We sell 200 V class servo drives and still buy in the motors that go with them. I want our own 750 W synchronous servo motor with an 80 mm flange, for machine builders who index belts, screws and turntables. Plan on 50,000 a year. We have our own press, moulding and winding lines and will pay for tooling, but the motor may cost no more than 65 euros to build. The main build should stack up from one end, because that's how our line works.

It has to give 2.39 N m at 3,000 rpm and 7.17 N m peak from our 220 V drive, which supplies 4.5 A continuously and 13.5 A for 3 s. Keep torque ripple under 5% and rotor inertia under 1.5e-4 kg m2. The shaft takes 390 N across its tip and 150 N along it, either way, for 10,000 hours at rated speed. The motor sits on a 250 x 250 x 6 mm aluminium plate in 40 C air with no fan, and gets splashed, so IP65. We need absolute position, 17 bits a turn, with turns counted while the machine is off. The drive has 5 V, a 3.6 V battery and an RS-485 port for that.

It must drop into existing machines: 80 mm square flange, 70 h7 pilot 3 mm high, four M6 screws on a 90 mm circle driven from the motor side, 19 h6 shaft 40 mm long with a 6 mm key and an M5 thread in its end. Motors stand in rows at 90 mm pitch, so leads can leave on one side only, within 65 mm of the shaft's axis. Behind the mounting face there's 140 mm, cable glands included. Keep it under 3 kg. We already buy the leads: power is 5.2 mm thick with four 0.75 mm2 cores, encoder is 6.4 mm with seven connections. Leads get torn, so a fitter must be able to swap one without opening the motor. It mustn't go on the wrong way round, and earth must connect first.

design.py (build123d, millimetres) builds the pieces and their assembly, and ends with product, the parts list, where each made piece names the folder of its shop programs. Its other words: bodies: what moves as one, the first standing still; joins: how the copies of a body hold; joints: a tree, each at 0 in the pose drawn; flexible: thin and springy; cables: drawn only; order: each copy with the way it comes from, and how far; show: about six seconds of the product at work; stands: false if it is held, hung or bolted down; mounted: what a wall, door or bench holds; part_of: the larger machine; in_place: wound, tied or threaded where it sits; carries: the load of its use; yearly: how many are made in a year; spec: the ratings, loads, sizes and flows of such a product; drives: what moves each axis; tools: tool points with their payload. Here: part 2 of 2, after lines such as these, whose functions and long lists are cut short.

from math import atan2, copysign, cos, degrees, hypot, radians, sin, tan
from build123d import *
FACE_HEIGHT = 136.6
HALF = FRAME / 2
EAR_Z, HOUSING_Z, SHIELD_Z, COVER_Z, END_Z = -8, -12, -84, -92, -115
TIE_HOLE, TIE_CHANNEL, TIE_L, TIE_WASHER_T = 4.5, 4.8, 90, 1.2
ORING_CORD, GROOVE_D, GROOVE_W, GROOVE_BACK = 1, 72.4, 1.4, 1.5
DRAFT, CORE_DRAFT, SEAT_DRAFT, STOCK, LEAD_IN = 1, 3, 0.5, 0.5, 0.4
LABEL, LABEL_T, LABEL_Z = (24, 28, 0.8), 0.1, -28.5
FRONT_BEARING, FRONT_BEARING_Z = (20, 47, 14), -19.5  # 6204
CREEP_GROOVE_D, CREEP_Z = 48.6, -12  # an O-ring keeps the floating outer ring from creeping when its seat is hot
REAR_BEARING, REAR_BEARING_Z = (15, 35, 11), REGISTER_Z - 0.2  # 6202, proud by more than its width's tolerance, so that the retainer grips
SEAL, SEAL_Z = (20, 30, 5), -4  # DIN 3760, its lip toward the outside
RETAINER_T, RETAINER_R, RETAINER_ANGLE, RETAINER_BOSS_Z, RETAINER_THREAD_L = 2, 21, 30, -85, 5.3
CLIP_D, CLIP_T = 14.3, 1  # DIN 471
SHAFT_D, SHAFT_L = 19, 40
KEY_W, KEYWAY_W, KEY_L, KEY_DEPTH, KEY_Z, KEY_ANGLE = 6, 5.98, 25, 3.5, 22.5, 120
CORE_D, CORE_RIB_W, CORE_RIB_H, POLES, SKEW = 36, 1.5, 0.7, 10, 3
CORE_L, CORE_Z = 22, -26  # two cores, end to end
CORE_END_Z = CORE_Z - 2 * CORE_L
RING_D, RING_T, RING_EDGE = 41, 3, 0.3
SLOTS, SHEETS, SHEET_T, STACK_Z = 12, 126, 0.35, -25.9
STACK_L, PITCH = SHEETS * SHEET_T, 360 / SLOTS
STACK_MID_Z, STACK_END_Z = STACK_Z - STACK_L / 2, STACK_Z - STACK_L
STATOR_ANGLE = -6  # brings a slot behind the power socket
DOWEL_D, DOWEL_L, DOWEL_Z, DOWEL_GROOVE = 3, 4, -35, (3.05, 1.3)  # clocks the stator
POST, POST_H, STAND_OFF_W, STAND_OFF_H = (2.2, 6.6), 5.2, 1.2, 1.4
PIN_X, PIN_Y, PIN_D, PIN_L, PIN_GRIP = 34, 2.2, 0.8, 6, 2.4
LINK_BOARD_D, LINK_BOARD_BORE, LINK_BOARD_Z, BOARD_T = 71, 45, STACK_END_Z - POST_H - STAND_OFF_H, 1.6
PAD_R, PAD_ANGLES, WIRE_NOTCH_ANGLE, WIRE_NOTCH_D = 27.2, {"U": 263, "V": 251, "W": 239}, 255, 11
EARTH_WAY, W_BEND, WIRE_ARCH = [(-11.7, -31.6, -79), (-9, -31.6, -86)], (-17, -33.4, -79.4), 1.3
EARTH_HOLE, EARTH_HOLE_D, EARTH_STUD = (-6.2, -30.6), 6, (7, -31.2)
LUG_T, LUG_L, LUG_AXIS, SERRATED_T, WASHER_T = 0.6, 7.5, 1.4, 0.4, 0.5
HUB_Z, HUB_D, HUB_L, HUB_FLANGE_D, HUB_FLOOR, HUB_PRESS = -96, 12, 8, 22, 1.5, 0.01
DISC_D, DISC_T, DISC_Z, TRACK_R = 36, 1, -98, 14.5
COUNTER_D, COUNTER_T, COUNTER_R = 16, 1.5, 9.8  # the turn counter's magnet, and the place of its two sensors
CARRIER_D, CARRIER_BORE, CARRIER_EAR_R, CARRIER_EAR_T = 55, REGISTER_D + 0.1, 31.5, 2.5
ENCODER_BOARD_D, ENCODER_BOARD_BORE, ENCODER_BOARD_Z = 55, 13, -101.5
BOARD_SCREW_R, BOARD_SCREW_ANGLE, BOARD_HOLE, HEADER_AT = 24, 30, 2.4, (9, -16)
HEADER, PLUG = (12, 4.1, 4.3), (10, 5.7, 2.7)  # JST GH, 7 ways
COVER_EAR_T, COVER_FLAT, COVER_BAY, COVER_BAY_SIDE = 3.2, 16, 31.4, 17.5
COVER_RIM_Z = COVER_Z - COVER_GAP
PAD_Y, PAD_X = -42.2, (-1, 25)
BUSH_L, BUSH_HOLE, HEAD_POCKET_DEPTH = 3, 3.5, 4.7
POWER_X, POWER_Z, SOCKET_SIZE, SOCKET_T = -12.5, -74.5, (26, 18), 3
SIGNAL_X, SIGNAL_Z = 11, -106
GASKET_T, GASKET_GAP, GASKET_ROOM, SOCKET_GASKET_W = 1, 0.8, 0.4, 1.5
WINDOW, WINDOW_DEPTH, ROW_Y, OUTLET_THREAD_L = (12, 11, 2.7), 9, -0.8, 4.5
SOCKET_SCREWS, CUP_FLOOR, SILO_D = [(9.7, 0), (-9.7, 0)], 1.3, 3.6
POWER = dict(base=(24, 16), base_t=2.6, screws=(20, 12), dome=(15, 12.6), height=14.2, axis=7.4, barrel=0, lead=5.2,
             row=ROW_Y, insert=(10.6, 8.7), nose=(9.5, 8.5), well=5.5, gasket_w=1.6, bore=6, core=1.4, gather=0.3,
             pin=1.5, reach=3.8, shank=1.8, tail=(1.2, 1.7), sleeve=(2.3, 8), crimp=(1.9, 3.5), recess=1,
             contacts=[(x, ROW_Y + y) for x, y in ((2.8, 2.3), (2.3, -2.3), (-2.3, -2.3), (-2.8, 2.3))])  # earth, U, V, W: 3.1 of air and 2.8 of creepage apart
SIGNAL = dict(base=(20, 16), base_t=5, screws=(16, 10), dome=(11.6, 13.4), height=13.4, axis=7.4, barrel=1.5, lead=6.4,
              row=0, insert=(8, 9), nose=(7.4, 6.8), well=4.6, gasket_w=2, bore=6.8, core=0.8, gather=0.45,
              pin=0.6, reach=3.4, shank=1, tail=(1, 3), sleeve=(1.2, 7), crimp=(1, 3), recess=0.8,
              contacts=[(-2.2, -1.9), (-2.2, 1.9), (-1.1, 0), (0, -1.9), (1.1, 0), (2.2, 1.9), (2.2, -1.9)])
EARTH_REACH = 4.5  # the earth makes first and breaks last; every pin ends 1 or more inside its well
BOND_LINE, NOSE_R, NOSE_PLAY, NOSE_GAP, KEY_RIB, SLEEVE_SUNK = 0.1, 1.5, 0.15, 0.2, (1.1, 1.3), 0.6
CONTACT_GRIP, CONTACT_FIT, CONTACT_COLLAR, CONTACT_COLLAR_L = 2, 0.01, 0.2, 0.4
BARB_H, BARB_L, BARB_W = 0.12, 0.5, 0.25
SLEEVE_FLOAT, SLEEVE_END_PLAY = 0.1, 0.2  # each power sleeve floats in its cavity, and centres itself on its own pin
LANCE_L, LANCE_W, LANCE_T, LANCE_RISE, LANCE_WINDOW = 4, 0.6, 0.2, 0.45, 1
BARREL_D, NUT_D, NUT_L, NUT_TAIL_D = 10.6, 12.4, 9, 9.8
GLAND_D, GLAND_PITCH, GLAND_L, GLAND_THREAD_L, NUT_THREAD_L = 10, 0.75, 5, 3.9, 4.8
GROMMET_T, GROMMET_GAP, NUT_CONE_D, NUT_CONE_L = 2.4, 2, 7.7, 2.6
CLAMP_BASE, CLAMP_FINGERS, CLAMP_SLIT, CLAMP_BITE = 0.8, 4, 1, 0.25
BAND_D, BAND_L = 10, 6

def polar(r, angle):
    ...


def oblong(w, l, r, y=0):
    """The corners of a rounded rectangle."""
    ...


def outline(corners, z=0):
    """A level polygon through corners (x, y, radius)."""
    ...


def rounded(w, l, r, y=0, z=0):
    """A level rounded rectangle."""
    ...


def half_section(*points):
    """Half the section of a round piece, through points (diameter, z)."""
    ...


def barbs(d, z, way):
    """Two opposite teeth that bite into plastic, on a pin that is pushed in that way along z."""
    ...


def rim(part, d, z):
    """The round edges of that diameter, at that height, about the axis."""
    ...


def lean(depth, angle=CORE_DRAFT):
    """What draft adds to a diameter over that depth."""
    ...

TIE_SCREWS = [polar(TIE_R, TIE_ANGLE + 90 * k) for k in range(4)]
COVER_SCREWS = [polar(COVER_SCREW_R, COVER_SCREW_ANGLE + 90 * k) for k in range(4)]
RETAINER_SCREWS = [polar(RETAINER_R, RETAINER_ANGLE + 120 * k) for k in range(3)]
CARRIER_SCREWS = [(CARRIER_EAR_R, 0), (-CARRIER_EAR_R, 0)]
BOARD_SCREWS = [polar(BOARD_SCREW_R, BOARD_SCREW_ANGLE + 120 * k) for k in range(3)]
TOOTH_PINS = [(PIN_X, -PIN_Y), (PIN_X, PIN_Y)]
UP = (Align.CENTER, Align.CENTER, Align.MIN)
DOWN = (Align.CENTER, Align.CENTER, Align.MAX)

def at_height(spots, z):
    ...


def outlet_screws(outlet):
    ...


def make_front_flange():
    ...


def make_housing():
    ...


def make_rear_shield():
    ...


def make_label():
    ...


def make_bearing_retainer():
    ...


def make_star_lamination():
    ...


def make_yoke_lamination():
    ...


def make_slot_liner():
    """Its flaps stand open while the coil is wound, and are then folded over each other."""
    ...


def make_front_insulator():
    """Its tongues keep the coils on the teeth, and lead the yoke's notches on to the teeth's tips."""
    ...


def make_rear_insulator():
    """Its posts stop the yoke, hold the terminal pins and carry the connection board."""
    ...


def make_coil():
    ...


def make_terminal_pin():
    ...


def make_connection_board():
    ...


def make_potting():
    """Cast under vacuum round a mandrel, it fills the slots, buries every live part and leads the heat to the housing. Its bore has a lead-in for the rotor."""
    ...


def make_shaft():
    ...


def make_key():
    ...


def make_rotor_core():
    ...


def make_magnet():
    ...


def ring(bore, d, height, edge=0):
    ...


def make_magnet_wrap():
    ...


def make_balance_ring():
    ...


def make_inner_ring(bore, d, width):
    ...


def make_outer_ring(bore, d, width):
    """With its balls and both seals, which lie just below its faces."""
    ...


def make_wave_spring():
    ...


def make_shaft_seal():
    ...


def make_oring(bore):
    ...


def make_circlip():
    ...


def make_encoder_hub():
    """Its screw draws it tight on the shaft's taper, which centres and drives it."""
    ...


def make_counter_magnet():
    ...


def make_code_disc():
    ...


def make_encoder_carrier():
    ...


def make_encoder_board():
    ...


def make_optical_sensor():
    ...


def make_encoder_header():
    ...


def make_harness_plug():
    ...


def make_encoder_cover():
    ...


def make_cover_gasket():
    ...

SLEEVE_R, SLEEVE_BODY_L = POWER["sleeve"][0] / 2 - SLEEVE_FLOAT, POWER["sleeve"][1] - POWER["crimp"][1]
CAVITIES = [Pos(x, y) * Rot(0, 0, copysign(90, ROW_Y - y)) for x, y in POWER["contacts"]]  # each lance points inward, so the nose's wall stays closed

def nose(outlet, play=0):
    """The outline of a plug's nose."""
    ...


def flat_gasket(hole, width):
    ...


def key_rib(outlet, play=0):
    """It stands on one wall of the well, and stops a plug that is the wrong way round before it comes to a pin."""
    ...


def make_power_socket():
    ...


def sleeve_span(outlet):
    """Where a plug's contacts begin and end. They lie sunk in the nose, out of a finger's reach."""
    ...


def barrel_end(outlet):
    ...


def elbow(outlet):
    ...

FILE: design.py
def contact_insert(outlet):
    (start, end), face, entry, seat = sleeve_span(outlet), NOSE_GAP - outlet["well"], outlet["pin"] / 2 + 0.1, outlet["sleeve"][0] / 2
    with BuildPart() as insert:
        extrude(outline(nose(outlet), GASKET_GAP), amount=face - GASKET_GAP, taper=SEAT_DRAFT)
        chamfer(insert.edges().group_by(Axis.Z)[0], 0.3)
        extrude(rounded(*(size - 2 * BOND_LINE for size in outlet["insert"]), NOSE_R, outlet["row"], GASKET_GAP), amount=end + SLEEVE_SUNK - GASKET_GAP, taper=SEAT_DRAFT)
        chamfer(insert.edges().group_by(Axis.Z)[-1], 0.2)
        add(key_rib(outlet, NOSE_PLAY), mode=Mode.SUBTRACT)
        # The contacts are pushed in from behind, up to the funnels that the pins enter by
        with Locations(*at_height(outlet["contacts"], face)):
            Hole(entry)
            Cone(entry + 0.25, entry, 0.25, align=UP, mode=Mode.SUBTRACT)
        with Locations(*at_height(outlet["contacts"], end + SLEEVE_SUNK)):
            Hole(seat, end + SLEEVE_SUNK - start)
            Cone(seat, seat + 0.1, outlet["crimp"][1] + SLEEVE_SUNK, align=DOWN, mode=Mode.SUBTRACT)
    return insert.part


def make_power_elbow():
    return elbow(POWER)


def make_encoder_elbow():
    return elbow(SIGNAL)


def lance_window():
    """It is cored from the nose's face, beside a cavity."""
    face, shoulder = NOSE_GAP - POWER["well"], sleeve_span(POWER)[0] + SLEEVE_BODY_L + SLEEVE_END_PLAY
    outer, depth = SLEEVE_R + LANCE_RISE + SLEEVE_FLOAT, shoulder - face
    with BuildPart() as window:
        for z, flank, back in ((face, lean(depth) / 2, lean(depth, SEAT_DRAFT) / 2), (shoulder, 0, 0)):
            with BuildSketch(Plane.XY.offset(z)):
                with Locations((outer + back, 0)):
                    Rectangle(LANCE_WINDOW + flank + back, LANCE_W + 2 * (SLEEVE_FLOAT + flank), align=(Align.MAX, Align.CENTER))
        loft()
    return window.part


def make_power_insert():
    with BuildPart() as insert:
        add(contact_insert(POWER))
        with Locations(*CAVITIES):
            add(lance_window(), mode=Mode.SUBTRACT)
    return insert.part


def make_encoder_insert():
    return contact_insert(SIGNAL)


def make_power_gasket():
    return flat_gasket(nose(POWER), POWER["gasket_w"])


def make_encoder_gasket():
    return flat_gasket(nose(SIGNAL), SIGNAL["gasket_w"])


def make_socket_gasket():
    return flat_gasket(oblong(*WINDOW, ROW_Y), SOCKET_GASKET_W)


def make_gland_nut():
    core, cone = GLAND_D - GLAND_PITCH, NUT_L - NUT_CONE_L
    with BuildPart() as nut:
        revolve(half_section((core, 0), (NUT_D, 0), (NUT_D - lean(cone, DRAFT), cone), (NUT_TAIL_D, NUT_L), (NUT_CONE_D, NUT_L), (core, cone)))
        fillet(rim(nut, NUT_D - lean(cone, DRAFT), cone), 1.2)
        Hole(GLAND_D / 2, NUT_THREAD_L)  # M10 x 0.75
    return nut.part


CLAMP_L = CLAMP_BASE + NUT_CONE_L


def cable_clamp(outlet):
    """The nut's cone closes its fingers, whose teeth bite into the jacket, and presses its base on the grommet; a pull draws it tighter."""
    core, bore, teeth = GLAND_D - GLAND_PITCH, outlet["lead"] + 0.2, outlet["lead"] - 2 * CLAMP_BITE
    start = CLAMP_BASE + 0.2 * NUT_CONE_L / (core - NUT_CONE_D)
    with BuildPart() as clamp:
        # Moulded as it lies closed
        revolve(half_section((bore, 0), (core - 0.2, 0), (core - 0.2, start), (NUT_CONE_D, CLAMP_L), (teeth + 0.6, CLAMP_L), (teeth, CLAMP_L - 0.6),
                             (teeth, CLAMP_L - 0.9), (bore, CLAMP_L - 1.1)))
        with Locations((0, 0, start + 0.1)):
            with PolarLocations(core / 2, CLAMP_FINGERS, 45):
                Box(core - 1, CLAMP_SLIT, CLAMP_L, align=UP, mode=Mode.SUBTRACT)
    return clamp.part


def make_power_clamp():
    return cable_clamp(POWER)


def make_encoder_clamp():
    return cable_clamp(SIGNAL)


def make_grommet(outlet):
    return ring(outlet["lead"] - 0.2, GLAND_D - 1, GROMMET_T)


def make_band(outlet):
    return ring(outlet["lead"], BAND_D, BAND_L, 0.5)


def make_pin_contact(outlet, reach=None):
    """It is pushed in from behind, up to its collar."""
    pin, shank, (tail, tail_l), reach = outlet["pin"], outlet["shank"], outlet["tail"], reach or outlet["reach"]
    with BuildPart() as contact:
        Cylinder(pin / 2, reach, align=UP)
        chamfer(rim(contact, pin, reach), pin / 4)
        Cylinder((shank + CONTACT_FIT) / 2, CONTACT_GRIP, align=DOWN)
        for z in (-0.9, -1.7):
            extrude(barbs(shank, z, 1), amount=BARB_W / 2, both=True)
        with Locations((0, 0, -CONTACT_GRIP)):
            Cylinder(shank / 2 + CONTACT_COLLAR, CONTACT_COLLAR_L, align=DOWN)
            Cylinder(tail / 2, CONTACT_COLLAR_L + tail_l, align=DOWN)
    return contact.part


def make_sleeve_contact(outlet):
    """Its crimp barrel is thinner than the body that sits in the insert."""
    (body, length), (crimp, crimp_l) = outlet["sleeve"], outlet["crimp"]
    with BuildPart() as contact:
        Cylinder((body + CONTACT_FIT) / 2, length - crimp_l, align=UP)
        Cylinder(crimp / 2, length, align=UP)
        for back in (0.2, 1):
            extrude(barbs(body, length - crimp_l - back, -1), amount=BARB_W / 2, both=True)
        Cylinder(outlet["pin"] / 2, length - crimp_l - 0.8, align=UP, mode=Mode.SUBTRACT)
        with Locations((0, 0, length)):
            Hole(crimp / 3, crimp_l)
    return contact.part


def make_power_sleeve():
    """Rolled from spring-temper strip. Its lance folds as it is pushed into the insert, and springs out in the window."""
    length, (crimp, crimp_l) = POWER["sleeve"][1], POWER["crimp"]
    root, tip = SLEEVE_BODY_L - LANCE_L, SLEEVE_R + LANCE_RISE
    with BuildPart() as contact:
        Cylinder(SLEEVE_R, SLEEVE_BODY_L, align=UP)
        Cylinder(crimp / 2, length, align=UP)
        Cylinder(POWER["pin"] / 2, SLEEVE_BODY_L - 0.8, align=UP, mode=Mode.SUBTRACT)  # drawn as sprung open by its pin
        with Locations((0, 0, length)):
            Hole(crimp / 3, crimp_l)
        with Locations((SLEEVE_R, 0, root)):
            Box(SLEEVE_R, LANCE_W + 0.2, LANCE_L, align=UP, mode=Mode.SUBTRACT)
        with BuildSketch(Plane.XZ):
            Polygon((SLEEVE_R - LANCE_T, root), (SLEEVE_R, root), (tip, SLEEVE_BODY_L), (tip - LANCE_T, SLEEVE_BODY_L), align=None)
        extrude(amount=LANCE_W / 2, both=True)
    return contact.part


def make_earth_lug():
    with BuildPart() as lug:
        with BuildSketch():
            Circle(2.8)
            with Locations((-LUG_L / 2, 0)):
                Rectangle(LUG_L, 2)
            Circle(1.6, mode=Mode.SUBTRACT)
        extrude(amount=-LUG_T)
        with Locations(Plane.YZ.offset(-LUG_L)):
            with Locations((0, -LUG_AXIS)):
                Cylinder(1.3, 3.5, align=UP)
                Cylinder(POWER["core"] / 2, 3, align=UP, mode=Mode.SUBTRACT)
    return lug.part


# ---------------------------------------------------------------- screws

def cap_screw(d, length):
    """ISO 4762."""
    head, key = {3: (5.5, 2.5), 4: (7, 3)}[d]
    with BuildPart() as screw:
        revolve(half_section((0, -length), (0.76 * d, -length), (d, 0.12 * d - length), (d, 0), (head, 0), (head, 0.9 * d), (0.9 * head, d), (0, d)))
        with BuildSketch(Plane.XY.offset(d)):
            RegularPolygon(key / 2, 6, major_radius=False)
        extrude(amount=-0.55 * d, mode=Mode.SUBTRACT)
    return screw.part


def pan_screw(d, length, point=0.12):
    """ISO 7045, or with a longer point a tapping screw."""
    head, high = {2: (4, 1.6), 2.2: (4.2, 1.8), 3: (5.6, 2.4)}[d]
    with BuildPart() as screw:
        revolve(half_section((0, -length), (d * max(1 - 2 * point, 0.2), -length), (d, point * d - length), (d, 0), (head, 0), (head, high), (0, high)))
        fillet(rim(screw, head, high), 0.55 * high)
        with BuildSketch(Plane.XY.offset(high)):
            Rectangle(0.5 * head, 0.12 * head)
            Rectangle(0.12 * head, 0.5 * head)
        extrude(amount=-0.6 * high, mode=Mode.SUBTRACT)
    return screw.part


def make_socket_screw():
    """ISO 10642 M2 x 6."""
    with BuildPart() as screw:
        revolve(half_section((0, -6), (1.6, -6), (2, -5.8), (2, -1.24), (4.48, 0), (0, 0)))
        with BuildSketch():
            RegularPolygon(0.65, 6, major_radius=False)
        extrude(amount=-0.8, mode=Mode.SUBTRACT)
    return screw.part


def make_stator_dowel():
    with BuildPart() as dowel:
        Cylinder(DOWEL_D / 2, DOWEL_L, align=UP)
        chamfer(dowel.edges().filter_by(GeomType.CIRCLE), 0.3)
    return dowel.part


def make_lock_washer():
    return ring(4.1, 7, TIE_WASHER_T)


def make_washer():
    return ring(3.2, 7, WASHER_T)


def make_serrated_washer():
    return ring(3.2, 6, SERRATED_T)  # without its teeth


def make_threaded_bush():
    with BuildPart() as bush:
        Cylinder(1.5, BUSH_L, align=DOWN)
        Hole(1)
    return bush.part


# ---------------------------------------------------------------- places

MOTOR = Pos(0, 0, FACE_HEIGHT)
ROTOR = MOTOR * Rot(0, 0, KEY_ANGLE)
STATOR = MOTOR * Rot(0, 0, STATOR_ANGLE)
ENCODER = MOTOR * Rot(0, 0, 180)  # its socket faces away from the outlet, which gives the harness its loop
FLIP = Rot(0, 180, 0)
SOCKET = MOTOR * Pos(POWER_X, -HALF, POWER_Z) * Rot(90, 0, 0)
POWER_PLUG = SOCKET * Pos(0, 0, SOCKET_T)
SIGNAL_PLUG = MOTOR * Pos(SIGNAL_X, PAD_Y, SIGNAL_Z) * Rot(90, 0, 0)
POWER_GLAND = POWER_PLUG * Pos(0, barrel_end(POWER), POWER["axis"]) * Rot(90, 0, 0)
SIGNAL_GLAND = SIGNAL_PLUG * Pos(0, barrel_end(SIGNAL), SIGNAL["axis"]) * Rot(90, 0, 0)
NUT_END, PINS_Z = GROMMET_GAP + CLAMP_L, STACK_END_Z - POST_H + PIN_GRIP
TEETH = [STATOR * Rot(0, 0, PITCH * k) * Pos(0, 0, STACK_MID_Z) for k in range(SLOTS)]
ROWS = [ROTOR * Rot(0, 0, SKEW * row) * Pos(0, 0, CORE_Z - (row + 1) * CORE_L) for row in range(2)]
HEADER_PLACE = ENCODER * Pos(*HEADER_AT, ENCODER_BOARD_Z - BOARD_T)
PLUG_PLACE = HEADER_PLACE * Pos(0, (HEADER[1] - PLUG[1]) / 2 - 1, -HEADER[2] / 2)
POWER_LEAD = [((-12.1, -50.4, -97.2), (0.17, 0, -1)), ((-10.9, -50.4, -102), (0.33, 0, -0.94)), ((-10.5, -51.1, -111.5), (-0.26, -0.13, -0.96)),
              ((-15.6, -52.7, -119.5), (-0.75, -0.2, -0.63)), ((-24.4, -54, -123.2), (-1, -0.06, -0.1)), ((-34, -53.2, -123.3), (-0.97, 0.23, 0.09)),
              ((-42.7, -51.3, -119.6), (-0.75, 0.15, 0.64))]
SIGNAL_LEAD = [((6, -53, -131), (-0.7, -0.5, -0.5)), ((-1, -58, -133), (-0.85, -0.5, -0.05)), ((-10, -62, -132.5), (-0.95, -0.3, 0.15)),
               ((-22.5, -65, -127), (-0.8, -0.2, 0.55)), ((-36, -67, -113), (-0.6, -0.1, 0.8))]


def band_place(lead):
    return MOTOR * Location(Plane(origin=lead[0][0], z_dir=lead[0][1])) * Pos(0, 0, -BAND_L / 2)


if __name__ == "__main__":
    star, yoke, liner, coil, pin = make_star_lamination(), make_yoke_lamination(), make_slot_liner(), make_coil(), make_terminal_pin()
    core, magnet, balance_ring, oring, nut = make_rotor_core(), make_magnet(), make_balance_ring(), make_oring(GROOVE_D), make_gland_nut()
    power_pin, power_sleeve, signal_pin, signal_sleeve = make_pin_contact(POWER), make_power_sleeve(), make_pin_contact(SIGNAL), make_sleeve_contact(SIGNAL)
    tie_screw, cap_m3, pan_m3, pan_m2, tapping, bush = cap_screw(4, TIE_L), cap_screw(3, 8), pan_screw(3, 6), pan_screw(2, 8), pan_screw(2.2, 6.5, 0.8), make_threaded_bush()
    lock_washer, washer, socket_screw, plug_screw = make_lock_washer(), make_washer(), make_socket_screw(), pan_screw(2, 5)
    squeezed, grommet_start = (GASKET_GAP - GASKET_T) / 2, (GROMMET_GAP - GROMMET_T) / 2
    assembly = Compound(children=[
        MOTOR * make_front_flange(),  # Front flange-1
        MOTOR * make_housing(),  # Housing-1
        MOTOR * make_rear_shield(),  # Rear shield-1
        *[MOTOR * Pos(x, y, COVER_Z - TIE_WASHER_T) * lock_washer for x, y in TIE_SCREWS],  # Lock washer
        *[MOTOR * Pos(x, y, COVER_Z - TIE_WASHER_T) * FLIP * tie_screw for x, y in TIE_SCREWS],  # Tie screw
        *[MOTOR * Pos(0, 0, z) * oring for z in (HOUSING_Z - GROOVE_BACK, SHIELD_Z + GROOVE_BACK)],  # O-ring
        MOTOR * Location(Plane.YZ.offset(HALF)) * Pos(0, LABEL_Z) * make_label(),  # Label-1
        MOTOR * Location(Plane.YZ.offset(HALF - DOWEL_L - 0.1)) * Pos(0, DOWEL_Z) * make_stator_dowel(),  # Stator dowel-1
        *[STATOR * Pos(0, 0, STACK_END_Z + k * SHEET_T) * star for k in range(SHEETS)],  # Star lamination
        *[STATOR * Pos(0, 0, STACK_END_Z + k * SHEET_T) * yoke for k in range(SHEETS)],  # Yoke lamination
        *[tooth * Rot(side, 0, 0) * liner for tooth in TEETH for side in (0, 180)],  # Slot liner
        STATOR * Pos(0, 0, STACK_Z) * make_front_insulator(),  # Front insulator-1
        STATOR * Pos(0, 0, STACK_END_Z) * Rot(180, 0, 0) * make_rear_insulator(),  # Rear insulator-1
        *[tooth * coil for tooth in TEETH],  # Coil
        *[tooth * Pos(x, y, PINS_Z - STACK_MID_Z) * pin for tooth in TEETH for x, y in TOOTH_PINS],  # Terminal pin
        STATOR * Pos(0, 0, LINK_BOARD_Z - BOARD_T) * make_connection_board(),  # Connection board-1
        MOTOR * make_potting(),  # Potting-1
        ROTOR * make_shaft(),  # Shaft-1
        ROTOR * Pos(SHAFT_D / 2 - KEY_DEPTH, 0, KEY_Z) * make_key(),  # Key-1
        *[row * core for row in ROWS],  # Rotor core
        *[row * Rot(0, 0, 360 / POLES * k) * Pos(0, 0, CORE_L / 2) * magnet for row in ROWS for k in range(POLES)],  # Magnet
        ROTOR * Pos(0, 0, CORE_END_Z) * make_magnet_wrap(),  # Magnet wrap-1
        *[ROTOR * Pos(0, 0, z) * balance_ring for z in (CORE_Z, CORE_END_Z - RING_T)],  # Balance ring
        MOTOR * Pos(0, 0, FRONT_BEARING_Z) * make_inner_ring(*FRONT_BEARING),  # Front bearing inner-1
        MOTOR * Pos(0, 0, FRONT_BEARING_Z) * make_outer_ring(*FRONT_BEARING),  # Front bearing outer-1
        MOTOR * Pos(0, 0, CREEP_Z) * make_oring(FRONT_BEARING[1]),  # Creep ring-1
        MOTOR * Pos(0, 0, FRONT_BEARING_Z + FRONT_BEARING[2]) * make_wave_spring(),  # Wave spring-1
        MOTOR * Pos(0, 0, SEAL_Z + SEAL[2]) * FLIP * make_shaft_seal(),  # Shaft seal-1
        MOTOR * Pos(0, 0, REAR_BEARING_Z) * make_inner_ring(*REAR_BEARING),  # Rear bearing inner-1
        MOTOR * Pos(0, 0, REAR_BEARING_Z) * make_outer_ring(*REAR_BEARING),  # Rear bearing outer-1
        ROTOR * Pos(0, 0, REAR_BEARING_Z - CLIP_T) * make_circlip(),  # Circlip-1
        MOTOR * Pos(0, 0, REAR_BEARING_Z - RETAINER_T) * make_bearing_retainer(),  # Bearing retainer-1
        *[MOTOR * Pos(x, y, REAR_BEARING_Z - RETAINER_T) * FLIP * pan_m3 for x, y in RETAINER_SCREWS],  # Retainer screw
        MOTOR * Pos(*EARTH_STUD, COVER_Z) * make_earth_lug(),  # Earth lug-1
        MOTOR * Pos(*EARTH_STUD, COVER_Z - LUG_T - SERRATED_T) * make_serrated_washer(),  # Serrated washer-1
        MOTOR * Pos(*EARTH_STUD, COVER_Z - LUG_T - SERRATED_T) * FLIP * pan_m3,  # Earth screw-1
        ROTOR * Pos(0, 0, HUB_Z) * make_encoder_hub(),  # Encoder hub-1
        ROTOR * Pos(0, 0, DISC_Z - DISC_T) * make_code_disc(),  # Code disc-1
        ROTOR * Pos(0, 0, DISC_Z - DISC_T - COUNTER_T) * make_counter_magnet(),  # Counter magnet-1
        ROTOR * Pos(0, 0, HUB_Z - HUB_L) * FLIP * pan_screw(3, 8),  # Hub screw-1
        ENCODER * Pos(0, 0, COVER_Z) * make_encoder_carrier(),  # Encoder carrier-1
        *[MOTOR * Pos(x, y, COVER_Z - CARRIER_EAR_T - WASHER_T) * washer for x, y in CARRIER_SCREWS],  # Washer
        *[MOTOR * Pos(x, y, COVER_Z - CARRIER_EAR_T - WASHER_T) * FLIP * cap_m3 for x, y in CARRIER_SCREWS],  # Carrier screw
        ENCODER * Pos(0, 0, ENCODER_BOARD_Z) * FLIP * make_encoder_board(),  # Encoder board-1
        ENCODER * Pos(0, TRACK_R, ENCODER_BOARD_Z) * make_optical_sensor(),  # Optical sensor-1
        *[ENCODER * Pos(x, y, ENCODER_BOARD_Z - BOARD_T) * FLIP * tapping for x, y in BOARD_SCREWS],  # Board screw
        HEADER_PLACE * make_encoder_header(),  # Encoder header-1
        PLUG_PLACE * make_harness_plug(),  # Harness plug-1
        MOTOR * Pos(0, 0, COVER_RIM_Z) * make_cover_gasket(),  # Cover gasket-1
        MOTOR * make_encoder_cover(),  # Encoder cover-1
        *[MOTOR * Pos(x, y, COVER_Z - COVER_EAR_T - WASHER_T) * washer for x, y in COVER_SCREWS],  # Washer
        *[MOTOR * Pos(x, y, COVER_Z - COVER_EAR_T - WASHER_T) * FLIP * cap_m3 for x, y in COVER_SCREWS],  # Cover screw
        SOCKET * make_power_socket(),  # Power socket-1
        SOCKET * Pos(0, 0, squeezed) * make_socket_gasket(),  # Socket gasket-1
        *[POWER_PLUG * Pos(x, y) * socket_screw for x, y in SOCKET_SCREWS],  # Socket screw
        *[plug * Pos(x, y) * bush for plug, outlet in ((SIGNAL_PLUG, SIGNAL), (POWER_PLUG, POWER)) for x, y in outlet_screws(outlet)],  # Threaded bush
        POWER_PLUG * Pos(*POWER["contacts"][0], -POWER["well"]) * make_pin_contact(POWER, EARTH_REACH),  # Earth pin contact-1
        *[POWER_PLUG * Pos(x, y, -POWER["well"]) * power_pin for x, y in POWER["contacts"][1:]],  # Power pin contact
        POWER_PLUG * Pos(0, 0, squeezed) * make_power_gasket(),  # Power gasket-1
        POWER_PLUG * make_power_elbow(),  # Power elbow-1
        POWER_PLUG * make_power_insert(),  # Power insert-1
        *[POWER_PLUG * cavity * Pos(0, 0, sleeve_span(POWER)[0]) * power_sleeve for cavity in CAVITIES],  # Power sleeve contact
        *[POWER_PLUG * Pos(x, y, POWER["base_t"]) * plug_screw for x, y in outlet_screws(POWER)],  # Power plug screw
        *[SIGNAL_PLUG * Pos(x, y, -SIGNAL["well"]) * signal_pin for x, y in SIGNAL["contacts"]],  # Signal pin contact
        SIGNAL_PLUG * Pos(0, 0, squeezed) * make_encoder_gasket(),  # Encoder gasket-1
        SIGNAL_PLUG * make_encoder_elbow(),  # Encoder elbow-1
        SIGNAL_PLUG * make_encoder_insert(),  # Encoder insert-1
        *[SIGNAL_PLUG * Pos(x, y, sleeve_span(SIGNAL)[0]) * signal_sleeve for x, y in SIGNAL["contacts"]],  # Signal sleeve contact
        *[SIGNAL_PLUG * Pos(x, y, SIGNAL["base_t"]) * pan_m2 for x, y in outlet_screws(SIGNAL)],  # Outlet screw
        POWER_GLAND * Pos(0, 0, grommet_start) * make_grommet(POWER),  # Power grommet-1
        SIGNAL_GLAND * Pos(0, 0, grommet_start) * make_grommet(SIGNAL),  # Encoder grommet-1
        POWER_GLAND * Pos(0, 0, GROMMET_GAP) * make_power_clamp(),  # Power clamp-1
        SIGNAL_GLAND * Pos(0, 0, GROMMET_GAP) * make_encoder_clamp(),  # Encoder clamp-1
        *[gland * Pos(0, 0, NUT_END - NUT_L) * nut for gland in (POWER_GLAND, SIGNAL_GLAND)],  # Gland nut
        band_place(POWER_LEAD) * make_band(POWER),  # Power lead tag-1
        band_place(SIGNAL_LEAD) * make_band(SIGNAL),  # Encoder lead tag-1
    ])


# ---------------------------------------------------------------- product

def copies(piece, count, first=1):
    return [f"{piece}-{k}" for k in range(first, first + count)]


def put(names, way, travel):
    return {"put": [names] if isinstance(names, str) else names, "from": list(way), "travel": travel}


def group(name, first, *steps):
    return {"group": name, "steps": [{"put": [first]}, *steps]}


def via(place, point, direction):
    """A point on a cable's way, given at a place."""
    at = (place * Pos(*point)).position
    way = ((place * Pos(*point) * Pos(*direction)).position - at).normalized()
    return ["frame", [round(v, 2) for v in at], [round(v, 3) for v in way]]


def cable(d, colour, *through):
    return {"d": d, "finish": f"{colour} plastic", "through": list(through)}

def wire(d, colour, place, *corners):
    """A core that runs straight from corner to corner, and rounds each at three diameters."""
    points = [Vector(corner) for corner in corners]
    ways = [(b - a).normalized() for a, b in zip(points, points[1:])]
    steps = [(points[0], ways[0])]
    for corner, come, go in zip(points[1:], ways, ways[1:]):
        reach = 3 * d * tan(radians(come.get_angle(go) / 2))
        for at, way in ((corner - come * reach, come), (corner + go * reach, go)):
            if min((at - steps[-1][0]).length, (at - points[-1]).length) > d / 2:
                steps.append((at, way))
    return cable(d, colour, *[via(place, at, way) for at, way in (*steps, (points[-1], ways[-1]))])


def lead(outlet, plug, gland, way, colours):
    """A lead's jacket, and its cores, which gather from the plug's contacts into the jacket's end."""
    inside, gather, start = GLAND_L - 1, outlet["gather"], sleeve_span(outlet)[1]
    jacket_end, nearest = barrel_end(outlet) + inside, min(y for _, y in outlet["contacts"])
    lowest = max(outlet["axis"] + gather * (nearest - outlet["row"]), start + 3 * outlet["core"])
    return [cable(outlet["lead"], "black", via(gland, (0, 0, -inside), FRONT), via(gland, (0, 0, NUT_END), FRONT), *[via(MOTOR, *step) for step in way]),
            *[wire(outlet["core"], colour, plug, (x, y, start), (x, y, z := lowest + gather * (y - nearest)), (gather * x, jacket_end, z))
              for (x, y), colour in zip(outlet["contacts"], colours)]]


def socket_wire(contact, side, *corners):
    """A core that is soldered to one side of a power pin's tail, and leaves through the connection board's notch."""
    (u, v), (tail, tail_l) = POWER["contacts"][contact], POWER["tail"]
    start = Vector(POWER_X + u, pin_end(POWER) - HALF - SOCKET_T - tail_l / 4, POWER_Z + v) + Vector(side) * tail / 2
    return wire(POWER["core"], POWER_COLOURS[contact], MOTOR, start, *corners)


def to_pad(phase):
    """A phase wire's last corner, from which it dips into its hole on the connection board's open side."""
    pad, notch = (Vector(*polar(r, angle + STATOR_ANGLE), LINK_BOARD_Z - BOARD_T) for r, angle in ((PAD_R, PAD_ANGLES[phase]), (LINK_BOARD_D / 2, WIRE_NOTCH_ANGLE)))
    return pad + (notch - pad).normalized() * 3 + Vector(REAR) * WIRE_ARCH, pad


def pin_end(outlet):
    return outlet["well"] + CONTACT_GRIP + CONTACT_COLLAR_L + outlet["tail"][1]


def harness_wire(contact):
    """It crosses the board and turns back into its plug: so it is long enough to be plugged with the cover held aside."""
    u, v = SIGNAL["contacts"][contact]
    x, y, z = (MOTOR.inverse() * PLUG_PLACE * Pos(1.25 * (contact - 3), -PLUG[1] / 2)).position
    tail, level, turn = PAD_Y + pin_end(SIGNAL), SIGNAL_Z - 2, y - x
    return wire(SIGNAL["core"], SIGNAL_COLOURS[contact], MOTOR, (SIGNAL_X + u, tail, SIGNAL_Z + v), (SIGNAL_X + u, tail + 2, SIGNAL_Z + v),
                (-x, tail + 11, level), (-x, turn, level), (x, turn, z), (x, y, z))


def tapped(d, pitch, spots, start, end):
    return [{"male": False, "d": d, "pitch": pitch, "from": [x, y, start], "to": [x, y, end]} for x, y in spots]


def gland_thread(outlet):
    return [{"male": True, "d": GLAND_D, "pitch": GLAND_PITCH, "from": [0, barrel_end(outlet), outlet["axis"]], "to": [0, barrel_end(outlet) + GLAND_THREAD_L, outlet["axis"]]}]


FRONT, REAR, SIDE = (0, 0, 1), (0, 0, -1), (0, -1, 0)
POWER_COLOURS = ("green", "red", "white", "black")
SIGNAL_COLOURS = ("grey", "white", "blue", "brown", "orange", "black", "red")  # screen, data pair, battery pair, ground, 5 V
BLACK_PBT = {"material": "PBT-GF30 V0", "finish": "#1b1a1d plastic"}
PPS = {"material": "PPS-GF40", "finish": "#c9b48a plastic"}
NYLON = {"material": "PA6", "finish": "#1b1a1d plastic", "flexible": True}
NBR = {"material": "rubber NBR", "finish": "black rubber"}
CONTACT = {"material": "brass C260", "finish": "gold"}

product = {
    "name": "AC servo motor, 80 mm frame, 750 W",
    "yearly": 50000,
    "pieces": {
        "Front flange": {"folder": "front_flange", "material": "aluminium A380", "finish": "aluminium"},
        "Housing": {"folder": "housing", "material": "aluminium 6063-T6", "finish": "#2b292d paint"},
        "Rear shield": {"folder": "rear_shield", "material": "aluminium A380", "finish": "#171618 paint"},
        "Label": {"folder": "label", "material": "PET", "finish": "#d5d7df plastic"},
        # The laminations' strip is coated with bonding varnish, which insulates sheet from sheet
        "Star lamination": {"folder": "star_lamination", "material": "electrical steel M270-35A", "finish": "steel"},
        "Yoke lamination": {"folder": "yoke_lamination", "material": "electrical steel M270-35A", "finish": "steel"},
        "Front insulator": {"folder": "front_insulator", **PPS},
        "Rear insulator": {"folder": "rear_insulator", **PPS},
        "Connection board": {"folder": "connection_board", "material": "FR4", "finish": "green plastic"},
        "Shaft": {"folder": "shaft", "material": "steel C45", "finish": "steel"},
        "Rotor core": {"folder": "rotor_core", "material": "sintered steel", "finish": "steel"},
        "Balance ring": {"folder": "balance_ring", "material": "brass C360", "finish": "brass"},
        "Bearing retainer": {"folder": "bearing_retainer", "material": "structural steel S355", "finish": "zinc steel"},
        "Encoder hub": {"folder": "encoder_hub", "material": "aluminium 6061-T6", "finish": "aluminium"},
        "Encoder carrier": {"folder": "encoder_carrier", **BLACK_PBT},
        "Encoder board": {"folder": "encoder_board", "material": "FR4", "finish": "green plastic"},
        "Encoder cover": {"folder": "encoder_cover", **BLACK_PBT},
        "Power socket": {"folder": "power_socket", **BLACK_PBT},
        "Power elbow": {"folder": "power_elbow", **BLACK_PBT, "threads": gland_thread(POWER)},
        "Encoder elbow": {"folder": "encoder_elbow", **BLACK_PBT, "threads": gland_thread(SIGNAL)},
        "Power insert": {"folder": "power_insert", **BLACK_PBT},
        "Encoder insert": {"folder": "encoder_insert", **BLACK_PBT},
        "Gland nut": {"folder": "gland_nut", **BLACK_PBT, "threads": tapped(GLAND_D, GLAND_PITCH, [(0, 0)], 0, NUT_THREAD_L)},
        "Power clamp": {"folder": "power_clamp", **NYLON},
        "Encoder clamp": {"folder": "encoder_clamp", **NYLON},
        "Cover gasket": {"folder": "cover_gasket", **NBR},
        "Socket gasket": {"folder": "socket_gasket", **NBR},
        "Power gasket": {"folder": "power_gasket", **NBR},
        "Encoder gasket": {"folder": "encoder_gasket", **NBR},
        # With the insulators, film, wire and resin make the insulation class F, 155 C
        "Slot liner": {"bought": "slot insulation film DMD 0.2 class F", "material": "PET", "finish": "white plastic", "flexible": True},  # bought on the reel, creased and cut by the winding line
        "Coil": {"bought": "enamelled copper wire 0.75 grade 2 class H, 45 turns of the stator winding", "material": "copper", "finish": "copper", "grams": 21},  # the wire is bought, and wound by the maker
        "Terminal pin": {"bought": "tinned brass terminal pin 0.8 x 6", "material": "brass C260", "finish": "tin"},
        "Potting": {"bought": "heat-conducting epoxy resin, class F", "material": "epoxy resin", "finish": "#4a4038 plastic", "grams": 65},
        "Magnet": {"bought": "NdFeB N48SH rotor arc magnet R18 x 3.3 x 21.9", "material": "NdFeB", "finish": "nickel", "grams": 5.1},
        "Magnet wrap": {"bought": "glass fibre banding tape 0.15 with epoxy", "material": "glass fibre", "finish": "#cfc58e plastic", "grams": 1.7},
        "Key": {"bought": "parallel key DIN 6885 A 6x6x25", "material": "steel C45", "finish": "steel"},
        # Both bearings are greased for life, with seals that do not rub (2RZ)
        "Front bearing inner": {"bought": "BEARING 6204"},
        "Front bearing outer": {"bought": "BEARING 6204"},
        "Rear bearing inner": {"bought": "BEARING 6202"},
        "Rear bearing outer": {"bought": "BEARING 6202"},
        "Wave spring": {"bought": "wave spring washer 38.6 x 46.2 x 0.45 for a 47 bearing, 4 waves, free height 2.6", "material": "spring steel", "finish": "blackened steel", "flexible": True},
        "Circlip": {"bought": "circlip DIN 471 15x1", "material": "spring steel", "finish": "blackened steel", "flexible": True},
        "Shaft seal": {"bought": "radial shaft lip seal DIN 3760 A 20x30x5 NBR", **NBR, "grams": 4},
        "O-ring": {"bought": "ORING 72x1", **NBR},  # drawn as stretched into its groove
        "Creep ring": {"bought": f"ORING {FRONT_BEARING[1]}x{ORING_CORD}", **NBR},
        "Code disc": {"bought": "reflective glass code disc 36 x 12 x 1", "material": "glass", "finish": "chrome", "grams": 2.3},
        "Counter magnet": {"bought": "bonded NdFeB ring magnet 16 x 12 x 1.5, two poles across", "material": "NdFeB", "finish": "black plastic", "grams": 0.8},
        "Optical sensor": {"bought": "reflective absolute encoder sensor chip, QFN 5 x 5, 3.3 V, 125 C", "finish": "black plastic", "grams": 0.1},
        "Encoder header": {"bought": "JST GH 7-way socket SM07B-GHS-TB", "finish": "ivory plastic", "grams": 0.3},
        "Harness plug": {"bought": "JST GH 7-way plug GHR-07V-S", "finish": "white plastic", "grams": 0.2},
        "Power pin contact": {"bought": "pin contact 1.5 with solder tail, 250 V 15 A", **CONTACT},
        "Earth pin contact": {"bought": "leading earth pin contact 1.5 with solder tail, 15 A", **CONTACT},
        "Power sleeve contact": {"bought": "crimp socket contact 1.5 for 0.75 mm2, 250 V 15 A, with locking lance", **CONTACT, "material": "phosphor bronze"},
        "Signal pin contact": {"bought": "crimp pin contact 0.6 for 0.14 mm2, 3 A", **CONTACT},
        "Signal sleeve contact": {"bought": "crimp socket contact 0.6 for 0.14 mm2, 3 A", **CONTACT},
        "Earth lug": {"bought": "earth ring terminal M3 for 0.75 mm2", "material": "copper", "finish": "tin"},
        "Power grommet": {"bought": "gland grommet 5 x 9 x 2.4", **NBR},
        "Encoder grommet": {"bought": "gland grommet 6.2 x 9 x 2.4", **NBR},
        "Power lead tag": {"bought": "cable marker sleeve for 5.2 cable", "material": "PVC", "finish": "white plastic"},
        "Encoder lead tag": {"bought": "cable marker sleeve for 6.4 cable", "material": "PVC", "finish": "white plastic"},
        "Threaded bush": {"bought": f"INSERT M2x{BUSH_L}"},
        "Tie screw": {"bought": f"ISO4762 M4x{TIE_L}", "finish": "blackened steel"},
        "Lock washer": {"bought": "spring lock washer DIN 7980 4", "material": "spring steel", "finish": "blackened steel"},
        "Cover screw": {"bought": "ISO4762 M3x8", "finish": "blackened steel"},
        "Carrier screw": {"bought": "ISO4762 M3x8"},
        "Washer": {"bought": "ISO7089 M3"},
        "Serrated washer": {"bought": "serrated lock washer DIN 6798 A 3.2", "material": "spring steel", "finish": "zinc steel"},
        "Stator dowel": {"bought": f"ISO2338 {DOWEL_D}x{DOWEL_L}"},
        "Socket screw": {"bought": "ISO10642 M2x6"},
        "Hub screw": {"bought": "ISO7045 M3x8"},
        "Retainer screw": {"bought": "ISO7045 M3x6"},
        "Earth screw": {"bought": "ISO7045 M3x6"},
        "Outlet screw": {"bought": "ISO7045 M2x8"},
        "Power plug screw": {"bought": "ISO7045 M2x5"},
        "Board screw": {"bought": "TAPPING 2.2x6.5"},
    },
    "bodies": {
        "frame": ["Front flange-1"],
        "rotor": ["Shaft-1", "Key-1", *copies("Rotor core", 2), *copies("Magnet", 2 * POLES), "Magnet wrap-1", *copies("Balance ring", 2),
                  "Front bearing inner-1", "Rear bearing inner-1", "Circlip-1", "Encoder hub-1", "Code disc-1", "Counter magnet-1", "Hub screw-1"],
    },
    "joins": [
        *[[f"{stack} lamination-{k}", f"{stack} lamination-{k + 1}", "glue"] for stack in ("Star", "Yoke") for k in range(1, SHEETS)],
        # The yoke is shrunk on the star, and the housing on the yoke
        *[[f"Yoke lamination-{k}", other, "press"] for k in range(1, SHEETS + 1) for other in (f"Star lamination-{k}", "Housing-1")],
        *[[f"Coil-{k}", "Front insulator-1", "linked"] for k in range(1, SLOTS + 1)],
        *[[f"Terminal pin-{k + 1}", other, how] for k in range(2 * SLOTS)
          for other, how in (("Rear insulator-1", "press"), (f"Coil-{k // 2 + 1}", "solder"), ("Connection board-1", "solder"))],
        *[[part, "Potting-1", "glue"] for part in ("Front insulator-1", "Rear insulator-1", *copies("Slot liner", 2 * SLOTS), *copies("Coil", SLOTS))],
        ["Potting-1", "Housing-1", "glue"], ["Label-1", "Housing-1", "glue"], ["Shaft seal-1", "Front flange-1", "press"],
        *[[part, "Shaft-1", "press"] for part in ("Key-1", *copies("Rotor core", 2), *copies("Balance ring", 2), "Front bearing inner-1", "Rear bearing inner-1", "Encoder hub-1")],
        *[[f"Magnet-{k + 1}", f"Rotor core-{k // POLES + 1}", "glue"] for k in range(2 * POLES)],
        ["Magnet wrap-1", "Magnet-1", "glue"],  # cured on all twenty
        ["Code disc-1", "Encoder hub-1", "glue"], ["Counter magnet-1", "Code disc-1", "glue"],
        ["Optical sensor-1", "Encoder board-1", "solder"], ["Encoder header-1", "Encoder board-1", "solder"],
        ["Harness plug-1", "Encoder header-1", "press"],  # it is pushed in by hand and latches
        # The pins and the signal sleeves hold by their barbs; the knurled bushes are set hot
        *[[part, "Encoder cover-1", "press"] for part in copies("Threaded bush", 4) + copies("Signal pin contact", 7)],
        *[[part, "Power socket-1", "press"] for part in (*copies("Threaded bush", 4, 5), "Earth pin contact-1", *copies("Power pin contact", 3))],
        *[[part, "Encoder insert-1", "press"] for part in copies("Signal sleeve contact", 7)],
        # The power sleeves float, held by their lances
        *[[part, "Power insert-1", "snap"] for part in copies("Power sleeve contact", 4)],
        ["Power insert-1", "Power elbow-1", "glue"], ["Encoder insert-1", "Encoder elbow-1", "glue"], ["Cover gasket-1", "Encoder cover-1", "glue"],
        ["Stator dowel-1", "Housing-1", "press"],  # with retaining compound, which also seals its hole
        # Locking and sealing compound on the threads
        *[[screw, "Housing-1", "glue"] for screw in copies("Socket screw", 2)],
        ["Hub screw-1", "Shaft-1", "glue"], *[[screw, "Rear shield-1", "glue"] for screw in copies("Retainer screw", 3) + copies("Carrier screw", 2)],
    ],
    "joints": [{"name": "shaft", "type": "hinge", "on": "frame", "moves": "rotor", "at": [0, 0, FACE_HEIGHT], "axis": [0, 0, 1]}],
    # 180 turns and 0.84 ohm a phase, 37 V at 1,000 rpm. Warm, it gives its rated torque at 4.1 A and 7.3 N m at 13.5 A, with 3% of ripple; 3,000 rpm rated.
    # At that it loses about 90 W: on a 250 x 250 x 6 plate in air at 40 C, the frame comes to 100 C and the winding to 120 C.
    "drives": [{"joint": "shaft", "by": ["Coil-1", "Magnet-1"], "rated": 2.39, "peak": 7.17, "speed": 18000, "brake": False}],
    "tools": [{"on": "Shaft-1", "at": [0, 0, FACE_HEIGHT + SHAFT_L], "payload_kg": 15}],  # the 150 N that the shaft bears along its axis
    # Supply, all from the separate servo drive, which also holds the fuses, the overload trip and the stop circuit (torque off, dynamic braking):
    #   U, V, W   220 V, 4.5 A rated, 13.5 A for 3 s at most: power lead, plug, socket, connection board, twelve coils in star
    #   earth     power lead, plug, socket, lug with a screw of its own on the rear shield
    #   5 V       0.15 A: encoder lead, plug, pins in the cover, harness, encoder board, two 3.3 V regulators
    #   battery   3.6 V, about 15 uA: the same way; while the 5 V is off it feeds only the sleeping controller and the two latches that count the magnet's turns
    #   data      an RS-485 pair and the screen, the same way, to the drive's encoder input
    # There is no brake, fan or thermistor.
    "cables": [
        *lead(POWER, POWER_PLUG, POWER_GLAND, POWER_LEAD, POWER_COLOURS),
        *lead(SIGNAL, SIGNAL_PLUG, SIGNAL_GLAND, SIGNAL_LEAD, SIGNAL_COLOURS),
        socket_wire(0, (-1, 0, 0), *EARTH_WAY, *[(EARTH_STUD[0] - LUG_L - back, EARTH_STUD[1], COVER_Z - LUG_AXIS) for back in (4.5, 0)]),
        socket_wire(1, REAR, *to_pad("U")), socket_wire(2, REAR, *to_pad("V")), socket_wire(3, (-1, 0, 0), W_BEND, *to_pad("W")),
        *[harness_wire(k) for k in range(len(SIGNAL_COLOURS))],
    ],
    "order": [
        group("rear insulator", "Rear insulator-1", put(copies("Terminal pin", 2 * SLOTS), REAR, 10)),
        # Both stacks leave the die stacked and bonded; here they are laid sheet by sheet
        group("yoke", "Yoke lamination-1", *[put(sheet, FRONT, 5) for sheet in copies("Yoke lamination", SHEETS - 1, 2)]),
        group("star", "Star lamination-1", *[put(sheet, FRONT, 5) for sheet in copies("Star lamination", SHEETS - 1, 2)]),
        group("housing", "Housing-1", put("Stator dowel-1", (1, 0, 0), 10)),
        group("socket", "Power socket-1", put(copies("Threaded bush", 4, 5), SIDE, 10),
              put(["Earth pin contact-1", *copies("Power pin contact", 3)], (0, 1, 0), 15), put("Socket gasket-1", (0, 1, 0), 15)),
        group("stator", "@star", put("@rear insulator", REAR, 15),
              *[put(copies("Slot liner", 2 * SLOTS)[side::2], FRONT, 60) for side in range(2)], put("Front insulator-1", FRONT, 15),
              *[{"put": [coil], "in_place": "wound"} for coil in copies("Coil", SLOTS)],  # from outside, where the slots are open
              put("@yoke", FRONT, 60), put("Connection board-1", REAR, 15), put("@housing", FRONT, 80),
              put("@socket", SIDE, 20), put(copies("Socket screw", 2), SIDE, 15),  # its wires come out at the open rear, where they are cut to length and soldered
              {"put": ["Potting-1"], "in_place": "poured"}),
        group("rotor", "Shaft-1",
              put("Balance ring-1", REAR, 85), put("Rotor core-1", REAR, 85), put("Rotor core-2", REAR, 60), put("Balance ring-2", REAR, 40),
              *[put(f"Magnet-{k + 1}", (*polar(1, KEY_ANGLE + SKEW * (k // POLES) + 360 / POLES * k), 0), 15) for k in range(2 * POLES)],
              {"put": ["Magnet wrap-1"], "in_place": "wound"}, put(["Front bearing inner-1", "Front bearing outer-1"], FRONT, 70)),
        group("shield", "Rear shield-1", put("O-ring-2", FRONT, 15), put(["Rear bearing inner-1", "Rear bearing outer-1"], REAR, 25),  # pressed by its outer ring
              put("Bearing retainer-1", REAR, 15), put(copies("Retainer screw", 3), REAR, 15)),
        group("disc", "Encoder hub-1", put("Code disc-1", REAR, 10), put("Counter magnet-1", REAR, 10)),
        group("board", "Encoder board-1", put("Optical sensor-1", FRONT, 10), put("Encoder header-1", REAR, 10)),
        group("cover", "Encoder cover-1", put(copies("Threaded bush", 4), SIDE, 10), put(copies("Signal pin contact", 7), (0, 1, 0), 10), put("Cover gasket-1", FRONT, 10)),
        group("power insert", "Power insert-1", put(copies("Power sleeve contact", 4), SIDE, 15)),
        group("encoder insert", "Encoder insert-1", put(copies("Signal sleeve contact", 7), SIDE, 15)),
        group("power plug", "Power elbow-1", put("@power insert", (0, 1, 0), 10), put("Power gasket-1", (0, 1, 0), 10),
              put("Power grommet-1", REAR, 10), put("Power clamp-1", REAR, 10), put("Gland nut-1", REAR, 15)),
        group("encoder plug", "Encoder elbow-1", put("@encoder insert", (0, 1, 0), 10), put("Encoder gasket-1", (0, 1, 0), 10),
              put("Encoder grommet-1", REAR, 10), put("Encoder clamp-1", REAR, 10), put("Gland nut-2", REAR, 15)),
        {"put": ["Front flange-1"]},
        put("Shaft seal-1", REAR, 30), put("Wave spring-1", REAR, 25), put("Creep ring-1", REAR, 15), put("O-ring-1", REAR, 15),
        # The shaft's tip now stands on an anvil, and a centre holds its tail, so that the magnets can't draw it aside as the stator comes down
        put("@rotor", REAR, 70), put("@stator", REAR, 100),
        # The shield is pressed home by its bearing's inner ring, up to the shaft's shoulder
        put("@shield", REAR, 30), put("Circlip-1", REAR, 15), put(copies("Lock washer", 4), REAR, 10), put(copies("Tie screw", 4), REAR, 100),
        put("Earth lug-1", REAR, 15), put("Serrated washer-1", REAR, 15), put("Earth screw-1", REAR, 15),
        # The disc may lie at any angle: at the final test its angle to the magnets is measured, and written into the encoder's memory
        put("@disc", REAR, 15), put("Hub screw-1", REAR, 15), put("Encoder carrier-1", REAR, 20), put(copies("Washer", 2), REAR, 20), put(copies("Carrier screw", 2), REAR, 25),
        put("@board", REAR, 15), put(copies("Board screw", 3), REAR, 15), put("Harness plug-1", (0, 1, 0), 30),
        put("@cover", REAR, 30), put(copies("Washer", 4, 3), REAR, 30), put(copies("Cover screw", 4), REAR, 35),
        put("@power plug", SIDE, 20), put(copies("Power plug screw", 4), SIDE, 25), put("@encoder plug", SIDE, 25), put(copies("Outlet screw", 4), SIDE, 25),
        put("Power lead tag-1", REAR, 45), put("Encoder lead tag-1", REAR, 15),  # slid along their leads
        put("Key-1", (*polar(1, KEY_ANGLE), 0), 15), put("Label-1", (1, 0, 0), 15),
    ],
    "show": [{"move": {"shaft": 90}, "seconds": 0.7}, {"move": {"shaft": 180}, "seconds": 0.7}, {"move": {"shaft": 270}, "seconds": 0.7},
             {"move": {"shaft": 1080}, "seconds": 2.2, "steady": True}, {"move": {"shaft": 0}, "seconds": 2}],
    "carries": [{"on": ["Shaft-1"], "newtons": 390, "way": [1, 0, 0]}, {"on": ["Shaft-1"], "newtons": 150}],
    "stands": False,  # it is bolted to its machine by the flange
    "mounted": ["Front flange-1"],
    "part_of": "machine axis",
    "spec": {
        "grams": 2400,
        "volts": 220, "watts": 750, "ip": 65,
        "mates": [["Front flange-1", "PCD 90"], ["Shaft-1", "M5"]],
        "loads": [{"joint": "shaft", "newton_metres": 7.17}],
    },
}
